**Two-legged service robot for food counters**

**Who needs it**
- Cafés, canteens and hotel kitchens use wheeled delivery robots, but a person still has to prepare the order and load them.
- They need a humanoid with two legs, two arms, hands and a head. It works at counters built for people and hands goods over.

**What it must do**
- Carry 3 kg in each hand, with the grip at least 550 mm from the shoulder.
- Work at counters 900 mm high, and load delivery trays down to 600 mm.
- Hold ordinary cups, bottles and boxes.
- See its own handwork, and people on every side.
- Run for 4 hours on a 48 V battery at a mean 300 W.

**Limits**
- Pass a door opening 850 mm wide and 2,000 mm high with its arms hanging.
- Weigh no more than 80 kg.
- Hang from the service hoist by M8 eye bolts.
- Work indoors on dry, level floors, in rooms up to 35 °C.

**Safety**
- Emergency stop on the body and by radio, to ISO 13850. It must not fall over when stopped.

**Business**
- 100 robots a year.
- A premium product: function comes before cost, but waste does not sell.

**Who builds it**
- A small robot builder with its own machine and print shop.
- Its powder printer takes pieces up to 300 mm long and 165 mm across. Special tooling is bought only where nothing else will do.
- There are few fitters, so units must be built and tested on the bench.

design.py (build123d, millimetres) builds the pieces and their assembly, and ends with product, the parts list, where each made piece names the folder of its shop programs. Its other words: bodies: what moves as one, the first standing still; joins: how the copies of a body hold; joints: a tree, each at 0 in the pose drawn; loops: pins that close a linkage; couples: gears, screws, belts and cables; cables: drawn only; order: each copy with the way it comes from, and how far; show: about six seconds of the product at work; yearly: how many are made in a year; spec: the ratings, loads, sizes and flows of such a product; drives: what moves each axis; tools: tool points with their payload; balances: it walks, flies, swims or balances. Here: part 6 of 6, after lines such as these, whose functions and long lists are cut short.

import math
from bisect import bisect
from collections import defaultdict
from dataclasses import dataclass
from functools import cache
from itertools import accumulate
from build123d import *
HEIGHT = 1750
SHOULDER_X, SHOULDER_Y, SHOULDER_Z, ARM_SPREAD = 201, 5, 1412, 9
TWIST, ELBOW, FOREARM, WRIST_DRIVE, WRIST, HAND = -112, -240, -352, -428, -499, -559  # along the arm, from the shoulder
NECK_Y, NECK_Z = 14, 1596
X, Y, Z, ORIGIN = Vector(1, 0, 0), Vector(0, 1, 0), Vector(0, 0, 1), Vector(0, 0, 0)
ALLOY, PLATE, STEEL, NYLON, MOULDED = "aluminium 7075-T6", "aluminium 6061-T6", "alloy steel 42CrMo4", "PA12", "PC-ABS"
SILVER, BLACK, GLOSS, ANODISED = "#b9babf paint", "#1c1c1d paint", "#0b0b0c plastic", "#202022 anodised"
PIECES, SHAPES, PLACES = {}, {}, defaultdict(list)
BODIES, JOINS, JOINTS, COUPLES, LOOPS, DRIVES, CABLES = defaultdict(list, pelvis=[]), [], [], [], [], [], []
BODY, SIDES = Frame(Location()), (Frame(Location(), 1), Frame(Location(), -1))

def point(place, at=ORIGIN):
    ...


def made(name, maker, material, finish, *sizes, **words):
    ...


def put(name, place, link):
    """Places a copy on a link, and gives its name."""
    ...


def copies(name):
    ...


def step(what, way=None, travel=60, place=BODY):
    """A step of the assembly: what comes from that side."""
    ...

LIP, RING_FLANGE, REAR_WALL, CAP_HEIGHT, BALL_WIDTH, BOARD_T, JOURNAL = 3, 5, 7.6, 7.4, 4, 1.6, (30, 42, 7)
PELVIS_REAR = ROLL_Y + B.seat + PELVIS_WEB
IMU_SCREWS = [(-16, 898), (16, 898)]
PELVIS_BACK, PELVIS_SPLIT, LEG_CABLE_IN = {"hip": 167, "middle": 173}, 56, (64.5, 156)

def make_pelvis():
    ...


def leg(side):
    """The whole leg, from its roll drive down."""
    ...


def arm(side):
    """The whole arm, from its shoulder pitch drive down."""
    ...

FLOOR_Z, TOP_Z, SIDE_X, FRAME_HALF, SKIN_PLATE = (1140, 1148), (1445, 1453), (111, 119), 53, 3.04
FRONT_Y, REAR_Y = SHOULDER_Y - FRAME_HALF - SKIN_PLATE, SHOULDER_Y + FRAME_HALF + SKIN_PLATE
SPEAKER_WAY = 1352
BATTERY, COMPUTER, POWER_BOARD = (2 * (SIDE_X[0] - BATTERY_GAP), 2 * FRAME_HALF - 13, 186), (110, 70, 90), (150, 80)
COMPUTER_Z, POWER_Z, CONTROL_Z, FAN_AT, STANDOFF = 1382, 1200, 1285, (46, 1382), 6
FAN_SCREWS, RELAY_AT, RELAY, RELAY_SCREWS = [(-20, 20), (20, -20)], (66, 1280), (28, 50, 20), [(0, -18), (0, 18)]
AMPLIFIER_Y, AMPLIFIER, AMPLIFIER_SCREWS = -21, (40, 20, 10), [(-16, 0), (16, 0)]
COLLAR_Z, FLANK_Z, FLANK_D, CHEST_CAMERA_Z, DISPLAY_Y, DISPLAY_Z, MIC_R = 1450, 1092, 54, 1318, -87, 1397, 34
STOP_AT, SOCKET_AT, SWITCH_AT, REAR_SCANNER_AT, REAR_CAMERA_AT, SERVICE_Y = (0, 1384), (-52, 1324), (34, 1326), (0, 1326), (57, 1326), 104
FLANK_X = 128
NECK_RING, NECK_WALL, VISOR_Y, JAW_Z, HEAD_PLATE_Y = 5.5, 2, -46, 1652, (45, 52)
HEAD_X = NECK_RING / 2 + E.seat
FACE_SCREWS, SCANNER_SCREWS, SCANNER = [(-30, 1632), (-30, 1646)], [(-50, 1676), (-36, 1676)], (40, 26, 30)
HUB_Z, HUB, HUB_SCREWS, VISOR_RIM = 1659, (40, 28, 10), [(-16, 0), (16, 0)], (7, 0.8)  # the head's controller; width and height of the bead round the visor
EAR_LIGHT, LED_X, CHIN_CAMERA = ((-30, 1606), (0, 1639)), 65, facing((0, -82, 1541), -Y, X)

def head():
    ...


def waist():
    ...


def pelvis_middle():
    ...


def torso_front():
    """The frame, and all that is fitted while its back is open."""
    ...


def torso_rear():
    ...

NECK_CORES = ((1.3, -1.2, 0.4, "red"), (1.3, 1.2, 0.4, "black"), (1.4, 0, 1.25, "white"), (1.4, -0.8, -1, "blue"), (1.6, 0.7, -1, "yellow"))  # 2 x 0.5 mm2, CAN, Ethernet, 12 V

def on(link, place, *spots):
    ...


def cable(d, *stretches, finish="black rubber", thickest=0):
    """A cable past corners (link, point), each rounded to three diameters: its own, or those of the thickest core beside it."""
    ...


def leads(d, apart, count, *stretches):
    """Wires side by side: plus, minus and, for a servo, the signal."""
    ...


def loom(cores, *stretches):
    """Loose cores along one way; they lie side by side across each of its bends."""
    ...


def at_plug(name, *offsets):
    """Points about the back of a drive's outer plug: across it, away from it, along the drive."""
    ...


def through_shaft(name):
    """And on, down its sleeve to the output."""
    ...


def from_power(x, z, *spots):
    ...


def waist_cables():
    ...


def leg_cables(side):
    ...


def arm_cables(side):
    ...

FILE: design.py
def head_cables():
    cable(4, from_power(30, 1237, (30, 82, 1252), (-70, 80, 1252), (-88, 70, 1300), (-88, 70, 1392), (-88, 46, 1394), (-66, 46, 1430), (0, 53, 1428)), at_plug("neck yaw"))  # 48 V, CAN and 12 V
    cable(1.4, on("torso", BODY, (20, 20, COMPUTER_Z + COMPUTER[1] / 2), (22, 34, 1427)), at_plug("neck yaw", (4, -3, 0)), finish="blue plastic")  # Ethernet
    loom(NECK_CORES, through_shaft("neck yaw"), on("neck", BODY, (0, NECK_Y, 1499), (-22, NECK_Y, 1530), (-22.8, NECK_Y, 1560)), at_plug("neck pitch"))
    front = HEAD_PLATE_Y[0] - HUB[2]
    loom(NECK_CORES[3:], through_shaft("neck pitch"), on("head", BODY, (41, NECK_Y, NECK_Z), (41, 18, 1655), (8, 20, HUB_Z + 6), (8, front, HUB_Z + 6)))
    for d, *spots in ((3, (8, front, HUB_Z - 6), (8, 10, HUB_Z - 8), (HEAD_X - 4, -6, 1644), (HEAD_X - 4, -24, 1644)),  # display
                      (2.5, (0, front, HUB_Z + 8), (0, 10, HUB_Z + 8), (6, -10, 1676), (6, -28, 1676)),  # scanner
                      (2, (0, front, HUB_Z - 8), (0, 0, HUB_Z - 10), (0, -52, 1610), (0, -56, 1541), (0, -68, 1541))):  # chin camera
        cable(d, on("head", BODY, *spots))
    for s in (1, -1):  # ear lights
        leads(1.2, Z, 2, on("head", BODY, (s * 5, front, HUB_Z - 2), (s * 8, 2, 1640), (s * 44, -6, 1638), (s * (LED_X - 2), -12, 1626)))


def torso_cables():
    back, board = SHOULDER_Y + BATTERY[1] / 2, REAR_Y + 2 * STANDOFF
    for s, colour in ((-1, "red plastic"), (1, "black plastic")):  # their lugs are screwed to the board from behind
        cable(7, on("torso", BODY, (s * 94, back, 1222), (s * 94, 92, 1222), (s * 18, 102, 1226), (s * 12, board + BOARD_T + 2, POWER_Z + 4)), finish=colour)
    routes = [(3, (44, back, 1182), (44, 65, 1182), (-34, 65, 1186), (-34, 62, 1215), (-34, board, 1215)),  # logic rail and contactor coil
              (3, (0, board + 9, 1237), (0, board + 9, 1250), (0, board, CONTROL_Z - 26)),  # motion controller
              (3, (-20, board + 9, 1237), (-20, 90, 1256), (-24, 88, 1339), (-24, 46, 1339), (-24, 25, COMPUTER_Z - 35)),  # computer
              (3, (20, 72, CONTROL_Z + 26), (22, 72, 1339), (24, 46, 1339), (24, 25, COMPUTER_Z - 35)),  # between the two
              (3, (10, board + 9, 1237), (10, 88, 1256), (24, 88, 1300), (24, 80, 1348), (14, 66, 1358), (0, 66, 1372), (0, SERVICE_Y - 30, STOP_AT[1] - 6)),  # stop button
              (3, (44, board + 9, 1212), (44, 89, 1222), (42, 89, 1250), (RELAY_AT[0], 94, 1268), (RELAY_AT[0], REAR_Y + RELAY[2], RELAY_AT[1] - 6)),  # safety relay
              (2.5, (SWITCH_AT[0], SERVICE_Y - 18, SWITCH_AT[1]), (SWITCH_AT[0], back, SWITCH_AT[1])),  # on/off switch
              (4, (SOCKET_AT[0], SERVICE_Y - 18, SOCKET_AT[1]), (SOCKET_AT[0], 70, 1324), (-66, 68, 1290), (-97, 70, 1270), (-97, back, 1270)),  # charging
              (2.5, (6, SERVICE_Y - 28, 1333), (6, 66, 1339), (6, 46, 1339), (6, 25, COMPUTER_Z - 35)), (2.5, (REAR_CAMERA_AT[0], SERVICE_Y - 13, REAR_CAMERA_AT[1]), (48, 70, 1339), (40, 46, 1339), (40, 25, COMPUTER_Z - 35)),
              (3, (0, -86.5, CHEST_CAMERA_Z), (0, -64, CHEST_CAMERA_Z), (0, -56, 1360), (0, -32, 1360)), (2.5, (0, DISPLAY_Y + 1.6, DISPLAY_Z), (0, -32, DISPLAY_Z)),
              (2.5, (-31, board + 9, 1237), (-31, 93, 1260), (-10, 88, 1296), (-10, 88, REAR_SCANNER_AT[1] - SCANNER[1] / 2)),  # the rear scanner's 12 V
              (2.5, (36, board + 9, 1237), (36, 88, 1248), (-70, 86, 1260), (-98, 68, 1300), (-98, 68, 1392), (-98, 48, 1394), (-74, 48, 1436), (-52, AMPLIFIER_Y + 6, 1439), (-AMPLIFIER[0] / 2, AMPLIFIER_Y + 6, 1439)),  # the amplifier's 12 V
              (2.5, (0, AMPLIFIER_Y, COMPUTER_Z + COMPUTER[1] / 2), (0, AMPLIFIER_Y, TOP_Z[0] - AMPLIFIER[2])),  # and its USB
              (3, (-20, -66, 1099), (-20, -58, 1104), (-20, -62, 1150), (-20, -58, 1366), (-20, -32, 1366))]  # belly camera
    for s in (1, -1):
        leads(1.2, X, 2, on("torso", BODY, (s * 50, board + 9, 1237), (s * 50, 85, 1256), (s * 50, 84, 1310), (s * 62, 66, 1346), (s * 60, 66, FAN_AT[1] - 25)))  # fan
        leads(1.5, Y, 2, on("torso", BODY, (s * AMPLIFIER[0] / 2, AMPLIFIER_Y - 4, 1439), (s * 63, AMPLIFIER_Y - 4, 1439), (s * 63, AMPLIFIER_Y - 4, SPEAKER_WAY), (s * 86, SHOULDER_Y, SPEAKER_WAY), (s * 124, SHOULDER_Y, SPEAKER_WAY), (s * 123, SHOULDER_Y, 1334)))  # speaker
        routes.append((2.5, (s * (FLANK_X - 17), 0, FLANK_Z), (s * 96, 0, FLANK_Z), (s * 92, -62, 1130), (s * 40, -58, 1200), (s * 40, -58, 1366), (s * 40, -32, 1366)))  # flank camera
    for d, *spots in routes:
        cable(d, on("torso", BODY, *spots))
    y, z = LEG_CABLE_IN[1], IMU_SCREWS[0][1]  # the inertial sensor's lead runs beside the right leg's cable
    cable(3, on("torso", BODY, (-48, 68, CONTROL_Z - 10), (-62, 67, CONTROL_Z - 12), (-62, 67, 1150), (-46, 80, 1110), (-32, 68, 1064), (-32, 72, 1036)),
          on("pelvis", BODY, (-14, 128, 1036), (-14, 128, 1094), (-39, y, 1094), (-58.3, y, 1000), (-58.3, y, 945), (-54, 146, 920), (-52, 144, z - 2), (-8, 146, z - 2), (-8, PELVIS_REAR + 9, z)))


# ---------------------------------------------------------------- the robot
ORDER = [step(put(made("Pelvis", make_pelvis, ALLOY, ANODISED), BODY, "pelvis")), *waist(), *leg(SIDES[0]), *leg(SIDES[1]), *pelvis_middle(), *torso_front(), *arm(SIDES[0]), *arm(SIDES[1]), *head(), *torso_rear()]
waist_cables()
torso_cables()
head_cables()
for each in SIDES:
    leg_cables(each)
    arm_cables(each)


def both(**angles):
    return {f"{side.side} {joint.replace('_', ' ')}": angle for side in SIDES for joint, angle in angles.items()}


def stride(n, on=1):
    return {f"{n} {joint}": on * angle for joint, angle in (("hip pitch", 55), ("knee", 85), ("ankle pitch", -15), ("ankle roll", 6), ("hip roll", 6), ("hip yaw", 10))}


REACH = {**both(shoulder_pitch=35, shoulder_roll=10, arm_twist=-15, elbow=70, forearm_twist=20, wrist_pitch=-15, wrist_deviation=10, thumb_swing=-10), "waist roll": 0, "waist yaw": 0, "waist pitch": 15, "neck pitch": 18}
OFFER = {**REACH, **both(shoulder_pitch=55, elbow=45), "waist pitch": 0, "waist yaw": 40, "neck yaw": 25, "neck pitch": 0}
GRIP = both(index=20, middle=50, ring=55, little=60, thumb_curl=8)
SHOW = [{"move": {**stride("left"), "right shoulder pitch": 25, "right elbow": 30, "left shoulder pitch": -15, "waist roll": -3}, "seconds": 0.9},
        {"move": {**stride("left", 0), **stride("right"), "right shoulder pitch": -15, "right elbow": 0, "left shoulder pitch": 25, "left elbow": 30, "waist roll": 3}, "seconds": 0.9},
        {"move": {**stride("right", 0), **REACH}, "seconds": 1.2},
        {"move": {**REACH, **GRIP}, "seconds": 0.6},
        {"move": OFFER, "seconds": 1.3},
        {"move": {**OFFER, **dict.fromkeys(GRIP, 0)}, "seconds": 0.5},
        {"move": dict.fromkeys(OFFER, 0), "seconds": 1.2}]

if __name__ == "__main__":
    assembly = Compound(children=[
        *copies("Pelvis"),  # Pelvis
        *copies("Gear housing B"),  # Gear housing B
        *copies("Output hub B"),  # Output hub B
        *copies("Hard dowel 5x24"),  # Hard dowel 5x24
        *copies("Lip seal 77.3"),  # Lip seal 77.3
        *copies("Crossed roller 60 outer ring"),  # Crossed roller 60 outer ring
        *copies("Crossed roller 60 inner ring"),  # Crossed roller 60 inner ring
        *copies("Pin ring W"),  # Pin ring W
        *copies("Disc carrier W"),  # Disc carrier W
        *copies("Eccentric W"),  # Eccentric W
        *copies("Cable sleeve W"),  # Cable sleeve W
        *copies("End shield B"),  # End shield B
        *copies("Bearing 20x32 outer ring"),  # Bearing 20x32 outer ring
        *copies("Bearing 20x32 inner ring"),  # Bearing 20x32 inner ring
        *copies("Flanged bearing 20x27 outer ring"),  # Flanged bearing 20x27 outer ring
        *copies("Flanged bearing 20x27 inner ring"),  # Flanged bearing 20x27 inner ring
        *copies("Wave spring 31.7"),  # Wave spring 31.7
        *copies("Rotor shaft W"),  # Rotor shaft W
        *copies("Rotor W"),  # Rotor W
        *copies("Stator W"),  # Stator W
        *copies("Motor housing W"),  # Motor housing W
        *copies("Motor encoder ring 41"),  # Motor encoder ring 41
        *copies("Output encoder ring 34"),  # Output encoder ring 34
        *copies("Driver board large"),  # Driver board large
        *copies("Board bush large"),  # Board bush large
        *copies("Socket large"),  # Socket large
        *copies("Plug large"),  # Plug large
        *copies("Drive cap B"),  # Drive cap B
        *copies("Brake coil W"),  # Brake coil W
        *copies("Brake disc W"),  # Brake disc W
        *copies("Screw M3x16"),  # Screw M3x16
        *copies("Screw M2x10"),  # Screw M2x10
        *copies("Cable bush 24x8"),  # Cable bush 24x8
        *copies("Gear housing S"),  # Gear housing S
        *copies("Output hub S"),  # Output hub S
        *copies("Hard dowel 4x20"),  # Hard dowel 4x20
        *copies("Lip seal 54.8"),  # Lip seal 54.8
        *copies("Crossed roller 40 outer ring"),  # Crossed roller 40 outer ring
        *copies("Crossed roller 40 inner ring"),  # Crossed roller 40 inner ring
        *copies("Circular spline S"),  # Circular spline S
        *copies("Flexspline S"),  # Flexspline S
        *copies("Wave generator S"),  # Wave generator S
        *copies("Cable sleeve S"),  # Cable sleeve S
        *copies("End shield S"),  # End shield S
        *copies("Bearing 15x21 outer ring"),  # Bearing 15x21 outer ring
        *copies("Bearing 15x21 inner ring"),  # Bearing 15x21 inner ring
        *copies("Flanged bearing 15x21 outer ring"),  # Flanged bearing 15x21 outer ring
        *copies("Flanged bearing 15x21 inner ring"),  # Flanged bearing 15x21 inner ring
        *copies("Wave spring 20.7"),  # Wave spring 20.7
        *copies("V-ring 11.2"),  # V-ring 11.2
        *copies("Rotor shaft S"),  # Rotor shaft S
        *copies("Rotor S"),  # Rotor S
        *copies("Stator S"),  # Stator S
        *copies("Motor housing S"),  # Motor housing S
        *copies("Motor encoder ring 36"),  # Motor encoder ring 36
        *copies("Output encoder ring 29"),  # Output encoder ring 29
        *copies("Driver board middle"),  # Driver board middle
        *copies("Board bush middle"),  # Board bush middle
        *copies("Socket middle"),  # Socket middle
        *copies("Plug middle"),  # Plug middle
        *copies("Drive cap S"),  # Drive cap S
        *copies("Hard dowel 3x14"),  # Hard dowel 3x14
        *copies("Brake coil S"),  # Brake coil S
        *copies("Brake disc S"),  # Brake disc S
        *copies("Screw M2.5x12"),  # Screw M2.5x12
        *copies("Cable bush 16x8"),  # Cable bush 16x8
        *copies("Journal cap B"),  # Journal cap B
        *copies("Waist roll bracket"),  # Waist roll bracket
        *copies("Waist drum"),  # Waist drum
        *copies("Waist yaw bracket"),  # Waist yaw bracket
        *copies("Waist dome"),  # Waist dome
        *copies("Waist drive cheek"),  # Waist drive cheek
        *copies("Waist idler cheek"),  # Waist idler cheek
        *copies("Bearing 30x42 outer ring"),  # Bearing 30x42 outer ring
        *copies("Bearing 30x42 inner ring"),  # Bearing 30x42 inner ring
        *copies("Inertial sensor"),  # Inertial sensor
        *copies("Screw M4x25"),  # Screw M4x25
        *copies("Screw M4x30"),  # Screw M4x30
        *copies("Screw M3x10"),  # Screw M3x10
        *copies("Screw M2.5x16"),  # Screw M2.5x16
        *copies("Screw M5x30"),  # Screw M5x30
        *copies("Screw M3x25"),  # Screw M3x25
        *copies("Pin ring R"),  # Pin ring R
        *copies("Disc carrier R"),  # Disc carrier R
        *copies("Eccentric R"),  # Eccentric R
        *copies("Cable sleeve R"),  # Cable sleeve R
        *copies("Rotor shaft R"),  # Rotor shaft R
        *copies("Rotor R"),  # Rotor R
        *copies("Stator R"),  # Stator R
        *copies("Motor housing R"),  # Motor housing R
        *copies("Pin ring B"),  # Pin ring B
        *copies("Disc carrier B"),  # Disc carrier B
        *copies("Eccentric B"),  # Eccentric B
        *copies("Cable sleeve B"),  # Cable sleeve B
        *copies("Rotor shaft B"),  # Rotor shaft B
        *copies("Rotor B"),  # Rotor B
        *copies("Stator B"),  # Stator B
        *copies("Motor housing B"),  # Motor housing B
        *copies("Gear housing A"),  # Gear housing A
        *copies("Output hub A"),  # Output hub A
        *copies("Hard dowel 6x24"),  # Hard dowel 6x24
        *copies("Lip seal 87.3"),  # Lip seal 87.3
        *copies("Crossed roller 70 outer ring"),  # Crossed roller 70 outer ring
        *copies("Crossed roller 70 inner ring"),  # Crossed roller 70 inner ring
        *copies("Pin ring A"),  # Pin ring A
        *copies("Disc carrier A"),  # Disc carrier A
        *copies("Eccentric A"),  # Eccentric A
        *copies("Cable sleeve A"),  # Cable sleeve A
        *copies("End shield A"),  # End shield A
        *copies("Rotor shaft A"),  # Rotor shaft A
        *copies("Rotor A"),  # Rotor A
        *copies("Stator A"),  # Stator A
        *copies("Motor housing A"),  # Motor housing A
        *copies("Journal cap A"),  # Journal cap A
        *copies("Boss cap A"),  # Boss cap A
        *copies("Shin frame"),  # Shin frame
        *copies("Ankle fork"),  # Ankle fork
        *copies("Bush 12x8"),  # Bush 12x8
        *copies("Foot plate"),  # Foot plate
        *copies("Foot bracket"),  # Foot bracket
        *copies("Ankle cross"),  # Ankle cross
        *copies("Roll pivot pin"),  # Roll pivot pin
        *copies("Foot cover"),  # Foot cover
        *copies("Toe insert"),  # Toe insert
        *copies("Sole"),  # Sole
        *copies("Heel shaft"),  # Heel shaft
        *copies("Screw M6x20"),  # Screw M6x20
        *copies("Tapping screw 2.9x16"),  # Tapping screw 2.9x16
        *copies("Ankle pin"),  # Ankle pin
        *copies("Screw M6x25"),  # Screw M6x25
        *copies("Gear housing C"),  # Gear housing C
        *copies("Pin ring C"),  # Pin ring C
        *copies("Disc carrier C"),  # Disc carrier C
        *copies("Eccentric C"),  # Eccentric C
        *copies("Cable sleeve C"),  # Cable sleeve C
        *copies("End shield C"),  # End shield C
        *copies("Bearing 15x24 outer ring"),  # Bearing 15x24 outer ring
        *copies("Bearing 15x24 inner ring"),  # Bearing 15x24 inner ring
        *copies("Wave spring 23.7"),  # Wave spring 23.7
        *copies("Rotor shaft C"),  # Rotor shaft C
        *copies("Rotor C"),  # Rotor C
        *copies("Stator C"),  # Stator C
        *copies("Motor housing C"),  # Motor housing C
        *copies("Ankle crank"),  # Ankle crank
        *copies("Ankle rod inner"),  # Ankle rod inner
        *copies("Rod end"),  # Rod end
        *copies("Rod end ball"),  # Rod end ball
        *copies("Lock nut"),  # Lock nut
        *copies("Rod end left-hand"),  # Rod end left-hand
        *copies("Rod end ball left-hand"),  # Rod end ball left-hand
        *copies("Lock nut left-hand"),  # Lock nut left-hand
        *copies("Screw M4x20"),  # Screw M4x20
        *copies("Ankle rod outer"),  # Ankle rod outer
        *copies("Knee axle"),  # Knee axle
        *copies("Knee axle spacer"),  # Knee axle spacer
        *copies("Knee lever pin"),  # Knee lever pin
        *copies("Lever washer"),  # Lever washer
        *copies("Shin shell"),  # Shin shell
        *copies("Knee pad"),  # Knee pad
        *copies("Screw M8x16"),  # Screw M8x16
        *copies("Tapping screw 2.9x19"),  # Tapping screw 2.9x19
        *copies("Hip roll bracket"),  # Hip roll bracket
        *copies("Hip yaw bracket"),  # Hip yaw bracket
        *copies("Cable liner 9"),  # Cable liner 9
        *copies("Cable liner 10"),  # Cable liner 10
        *copies("Hip drum ring left"),  # Hip drum ring left
        *copies("Hip drum lid left"),  # Hip drum lid left
        *copies("Hip cover A"),  # Hip cover A
        *copies("Hip cover B"),  # Hip cover B
        *copies("Screw M3x8"),  # Screw M3x8
        *copies("Screw M4x45"),  # Screw M4x45
        *copies("Tapping screw 2.2x16"),  # Tapping screw 2.2x16
        *copies("Thigh outer plate left"),  # Thigh outer plate left
        *copies("Thigh inner plate left"),  # Thigh inner plate left
        *copies("Knee drive spacer"),  # Knee drive spacer
        *copies("Knee crank"),  # Knee crank
        *copies("Knee link"),  # Knee link
        *copies("Bush 16x11"),  # Bush 16x11
        *copies("Link washer"),  # Link washer
        *copies("Leg junction"),  # Leg junction
        *copies("Knee drive cradle"),  # Knee drive cradle
        *copies("Hard dowel 6x45"),  # Hard dowel 6x45
        *copies("Bush 20x10"),  # Bush 20x10
        *copies("Thigh bridge"),  # Thigh bridge
        *copies("Thigh front shell left"),  # Thigh front shell left
        *copies("Thigh rear shell left"),  # Thigh rear shell left
        *copies("Dowel 2.5x16"),  # Dowel 2.5x16
        *copies("Thigh liner"),  # Thigh liner
        *copies("Thigh cap"),  # Thigh cap
        *copies("Screw M5x50"),  # Screw M5x50
        *copies("Screw M5x12"),  # Screw M5x12
        *copies("Screw M3x20"),  # Screw M3x20

        *copies("Screw M6x30"),  # Screw M6x30
        *copies("Screw M4x8"),  # Screw M4x8
        *copies("Screw M2.5x8"),  # Screw M2.5x8
        *copies("Pelvis cover left"),  # Pelvis cover left
        *copies("Hip drum ring right"),  # Hip drum ring right
        *copies("Hip drum lid right"),  # Hip drum lid right
        *copies("Thigh outer plate right"),  # Thigh outer plate right
        *copies("Thigh inner plate right"),  # Thigh inner plate right
        *copies("Thigh front shell right"),  # Thigh front shell right
        *copies("Thigh rear shell right"),  # Thigh rear shell right
        *copies("Pelvis cover right"),  # Pelvis cover right
        *copies("Pelvis middle cover"),  # Pelvis middle cover
        *copies("Torso floor"),  # Torso floor
        *copies("Torso side"),  # Torso side
        *copies("Torso top"),  # Torso top
        *copies("Torso front plate"),  # Torso front plate
        *copies("Torso front shell"),  # Torso front shell
        *copies("Chest panel"),  # Chest panel
        *copies("Chest display"),  # Chest display
        *copies("Belly front cover"),  # Belly front cover
        *copies("Belly rear cover"),  # Belly rear cover
        *copies("Collar"),  # Collar
        *copies("Hoist socket"),  # Hoist socket
        *copies("Audio amplifier"),  # Audio amplifier
        *copies("Depth camera"),  # Depth camera
        *copies("Camera glass"),  # Camera glass
        *copies("Tapping screw 2.2x6.5"),  # Tapping screw 2.2x6.5
        *copies("Screw M4x12"),  # Screw M4x12
        *copies("Tapping screw 2.9x13"),  # Tapping screw 2.9x13
        *copies("Speaker"),  # Speaker
        *copies("Cable liner round"),  # Cable liner round
        *copies("Armpit grille left"),  # Armpit grille left
        *copies("Flank bezel"),  # Flank bezel
        *copies("Wide camera"),  # Wide camera
        *copies("Armpit grille right"),  # Armpit grille right
        *copies("Tapping screw 4.2x16"),  # Tapping screw 4.2x16
        *copies("Cable bush 16x6"),  # Cable bush 16x6
        *copies("Gear housing D"),  # Gear housing D
        *copies("Output hub D"),  # Output hub D
        *copies("Hard dowel 3x20"),  # Hard dowel 3x20
        *copies("Lip seal 44.8"),  # Lip seal 44.8
        *copies("Crossed roller 30 outer ring"),  # Crossed roller 30 outer ring
        *copies("Crossed roller 30 inner ring"),  # Crossed roller 30 inner ring
        *copies("Circular spline D"),  # Circular spline D
        *copies("Flexspline D"),  # Flexspline D
        *copies("Wave generator D"),  # Wave generator D
        *copies("Cable sleeve D"),  # Cable sleeve D
        *copies("End shield D"),  # End shield D
        *copies("Rotor shaft D"),  # Rotor shaft D
        *copies("Rotor D"),  # Rotor D
        *copies("Stator D"),  # Stator D
        *copies("Motor housing D"),  # Motor housing D
        *copies("Drive cap D"),  # Drive cap D
        *copies("Cable bush 15x6"),  # Cable bush 15x6
        *copies("Cable bush 15x1"),  # Cable bush 15x1
        *copies("Gear housing E"),  # Gear housing E
        *copies("Output hub E"),  # Output hub E
        *copies("Hard dowel 2.5x16"),  # Hard dowel 2.5x16
        *copies("Lip seal 35.3"),  # Lip seal 35.3
        *copies("Crossed roller 25 outer ring"),  # Crossed roller 25 outer ring
        *copies("Crossed roller 25 inner ring"),  # Crossed roller 25 inner ring
        *copies("Circular spline E"),  # Circular spline E
        *copies("Flexspline E"),  # Flexspline E
        *copies("Wave generator E"),  # Wave generator E
        *copies("Cable sleeve E"),  # Cable sleeve E
        *copies("End shield E"),  # End shield E
        *copies("Bearing 10x15 outer ring"),  # Bearing 10x15 outer ring
        *copies("Bearing 10x15 inner ring"),  # Bearing 10x15 inner ring
        *copies("Flanged bearing 10x15 outer ring"),  # Flanged bearing 10x15 outer ring
        *copies("Flanged bearing 10x15 inner ring"),  # Flanged bearing 10x15 inner ring
        *copies("Wave spring 14.7"),  # Wave spring 14.7
        *copies("V-ring 7.2"),  # V-ring 7.2
        *copies("Rotor shaft E"),  # Rotor shaft E
        *copies("Rotor E"),  # Rotor E
        *copies("Stator E"),  # Stator E
        *copies("Motor housing E"),  # Motor housing E
        *copies("Motor encoder ring 28"),  # Motor encoder ring 28
        *copies("Output encoder ring 23"),  # Output encoder ring 23
        *copies("Driver board small"),  # Driver board small
        *copies("Board bush small"),  # Board bush small
        *copies("Socket small"),  # Socket small
        *copies("Plug small"),  # Plug small
        *copies("Drive cap E"),  # Drive cap E
        *copies("Screw M1.6x12"),  # Screw M1.6x12
        *copies("Cable bush 9x6"),  # Cable bush 9x6
        *copies("Tapped cap E"),  # Tapped cap E
        *copies("Palm left"),  # Palm left
        *copies("Insert M3"),  # Insert M3
        *copies("Proximal phalanx"),  # Proximal phalanx
        *copies("Distal phalanx left"),  # Distal phalanx left
        *copies("Finger link"),  # Finger link
        *copies("Finger actuator case"),  # Finger actuator case
        *copies("Finger actuator rod"),  # Finger actuator rod
        *copies("Headed pin 2x6"),  # Headed pin 2x6
        *copies("Knurled pin 2.5x16"),  # Knurled pin 2.5x16
        *copies("Knurled pin 2.5x80"),  # Knurled pin 2.5x80
        *copies("Thumb swing servo case"),  # Thumb swing servo case
        *copies("Thumb swing servo output"),  # Thumb swing servo output
        *copies("Thumb curl servo case"),  # Thumb curl servo case
        *copies("Thumb curl servo output"),  # Thumb curl servo output
        *copies("Thumb base"),  # Thumb base
        *copies("Thumb"),  # Thumb
        *copies("Thumb tip"),  # Thumb tip
        *copies("Thumb link"),  # Thumb link
        *copies("Knurled pin 2x7"),  # Knurled pin 2x7
        *copies("Dowel 2.5x22"),  # Dowel 2.5x22
        *copies("Thumb key"),  # Thumb key
        *copies("Hand controller"),  # Hand controller
        *copies("Hand back left"),  # Hand back left
        *copies("Cable gland"),  # Cable gland
        *copies("Hand camera"),  # Hand camera
        *copies("Tapping screw 2.2x13"),  # Tapping screw 2.2x13
        *copies("Shoulder bracket left"),  # Shoulder bracket left
        *copies("Shoulder drum left"),  # Shoulder drum left
        *copies("Upper arm yoke left"),  # Upper arm yoke left
        *copies("Shoulder front shell left"),  # Shoulder front shell left
        *copies("Shoulder rear shell left"),  # Shoulder rear shell left
        *copies("Screw M2.5x6"),  # Screw M2.5x6
        *copies("Elbow bracket"),  # Elbow bracket
        *copies("Elbow drum"),  # Elbow drum
        *copies("Upper arm front shell left"),  # Upper arm front shell left
        *copies("Upper arm rear shell left"),  # Upper arm rear shell left
        *copies("Forearm yoke"),  # Forearm yoke
        *copies("Elbow shell left"),  # Elbow shell left
        *copies("Forearm fuse"),  # Forearm fuse
        *copies("Screw M3x35"),  # Screw M3x35
        *copies("Screw M2.5x10"),  # Screw M2.5x10
        *copies("Screw M2x20"),  # Screw M2x20
        *copies("Forearm frame"),  # Forearm frame
        *copies("Crossed roller 20 outer ring"),  # Crossed roller 20 outer ring
        *copies("Crossed roller 20 inner ring"),  # Crossed roller 20 inner ring
        *copies("Wrist crank"),  # Wrist crank
        *copies("Wrist clip"),  # Wrist clip
        *copies("Wrist bearing clamp"),  # Wrist bearing clamp
        *copies("Wrist link"),  # Wrist link
        *copies("Wrist ring left"),  # Wrist ring left
        *copies("Hard dowel 2.5x12"),  # Hard dowel 2.5x12
        *copies("Wrist junction"),  # Wrist junction
        *copies("Wrist drum left"),  # Wrist drum left
        *copies("Hand fork"),  # Hand fork
        *copies("Forearm front shell left"),  # Forearm front shell left
        *copies("Forearm rear shell left"),  # Forearm rear shell left
        *copies("Screw M2.5x20"),  # Screw M2.5x20
        *copies("Screw M2x8"),  # Screw M2x8
        *copies("Screw M2x16"),  # Screw M2x16
        *copies("Screw M2.5x25"),  # Screw M2.5x25
        *copies("Screw M2x6"),  # Screw M2x6
        *copies("Screw M2x5"),  # Screw M2x5
        *copies("Palm right"),  # Palm right
        *copies("Distal phalanx right"),  # Distal phalanx right
        *copies("Hand back right"),  # Hand back right
        *copies("Shoulder bracket right"),  # Shoulder bracket right
        *copies("Shoulder drum right"),  # Shoulder drum right
        *copies("Upper arm yoke right"),  # Upper arm yoke right
        *copies("Shoulder front shell right"),  # Shoulder front shell right
        *copies("Shoulder rear shell right"),  # Shoulder rear shell right
        *copies("Upper arm front shell right"),  # Upper arm front shell right
        *copies("Upper arm rear shell right"),  # Upper arm rear shell right
        *copies("Elbow shell right"),  # Elbow shell right
        *copies("Wrist ring right"),  # Wrist ring right
        *copies("Wrist drum right"),  # Wrist drum right
        *copies("Forearm front shell right"),  # Forearm front shell right
        *copies("Forearm rear shell right"),  # Forearm rear shell right
        *copies("Cable bush 9x4"),  # Cable bush 9x4
        *copies("Neck bracket"),  # Neck bracket
        *copies("Head frame"),  # Head frame
        *copies("Skull"),  # Skull
        *copies("Jaw trim"),  # Jaw trim
        *copies("Ear light left"),  # Ear light left
        *copies("Ear light right"),  # Ear light right
        *copies("Ear LED strip"),  # Ear LED strip
        *copies("Visor"),  # Visor
        *copies("Face display"),  # Face display
        *copies("Scanner"),  # Scanner
        *copies("Head controller"),  # Head controller
        *copies("Neck sleeve"),  # Neck sleeve
        *copies("Screw M2x25"),  # Screw M2x25
        *copies("Battery"),  # Battery
        *copies("Battery shim"),  # Battery shim
        *copies("Torso rear plate"),  # Torso rear plate
        *copies("Computer"),  # Computer
        *copies("Motion controller"),  # Motion controller
        *copies("Safety relay"),  # Safety relay
        *copies("Fan"),  # Fan
        *copies("Standoff"),  # Standoff
        *copies("Power board"),  # Power board
        *copies("Service panel"),  # Service panel
        *copies("Stop button"),  # Stop button
        *copies("Panel nut 22"),  # Panel nut 22
        *copies("Charge socket"),  # Charge socket
        *copies("Panel nut 16"),  # Panel nut 16
        *copies("Power switch"),  # Power switch
        *copies("Panel nut 12"),  # Panel nut 12
        *copies("Torso rear shell"),  # Torso rear shell
        *copies("Screw M3x6"),  # Screw M3x6
        *copies("Screw M4x16"),  # Screw M4x16
    ])

product = {
    "name": "Bipedal service humanoid",
    "yearly": 100,
    "pieces": PIECES,
    "bodies": dict(BODIES),
    "joins": JOINS,
    "joints": JOINTS,
    "couples": COUPLES,
    "loops": LOOPS,
    "drives": DRIVES,
    "tools": [{"on": f"Palm {side.side}-1", "at": point(side * Pos(SHOULDER_X, SHOULDER_Y, SHOULDER_Z) * Rot(0, -ARM_SPREAD, 0), (-30, 0, HAND - 90)), "payload_kg": 3} for side in SIDES],
    # Supply: the 48 V battery (150 A peak; protection board, fuse, precharge and contactor in the pack) feeds the power board by two 16 mm2 wires, and is charged from the socket in the service panel.
    #   The switch in that panel turns the pack on and off; off, both rails are dead.
    # Drive rail, 48 V, from the pack's contactor, with time-lag fuses on the power board: each leg 60 A (2 x 4 mm2), waist 30 A (2 x 1.5), each arm 20 A (2 x 1), neck 5 A (2 x 0.5); each with CAN.
    #   Where the plugs get smaller there is a further fuse: 30 A in the thigh's junction for the ankles, 7.5 A at the elbow for forearm, wrist and hand.
    #   At peak torque and half speed a drive draws: A 45 A, R 18, B 21, C 11, W 8, S 7, D 4, E 1.2. The controller holds a leg to 130 A, which fuse, cores and plugs bear for 2 s, and the whole robot to the pack's 150 A.
    #   Each drive's socket passes the bus from its outer plug to its inner plug, whose cores go on through the hollow shaft. Its driver board has the motor's bridge and the sensors of both encoders;
    #   the pins of the thermistor and of the brake (waist, shoulders) are soldered into it beside the motor's. Each hand's controller makes 12 V 3 A from its arm's cable for the six finger servos.
    # Logic rail, 48 V 5 A, ahead of the contactor: computer, safety relay and motion controller, whose CAN ports join the limbs' cables on the power board. The motion controller gives the inertial sensor 5 V and CAN by a lead of its own.
    # 12 V 3 A from the power board's converter: both fans, the rear scanner, the audio amplifier and, by a pair through the neck, the head's controller. That feeds the head's scanner (12 V), face display, chin camera and ear lights (5 V),
    #   and has an Ethernet pair to the computer. The amplifier takes its sound from the computer by USB, and drives the two speakers.
    #   The computer's ports feed the torso's cameras, display and microphones (5 V), and each hand camera (12 V and GMSL2) by a coaxial cable that passes by the drives' plugs and has one shielded joint, at the wrist.
    # Stop, category 1: the button's contacts and the wireless stop lie in series and hold the safety relay. When either opens, the controller halts the arms and lowers the robot to a squat;
    #   2 s later the relay opens the pack's contactor, the drive rail drops and the brakes fall in. The computer stays on. Where one limb can meet another, the controller keeps them apart.
    "cables": CABLES,
    "order": ORDER,
    "show": SHOW,
    "balances": True,
    "spec": {"size": [None, None, HEIGHT], "grams": 68000, "volts": 48, "watts": 300, "run_hours": 4},
}
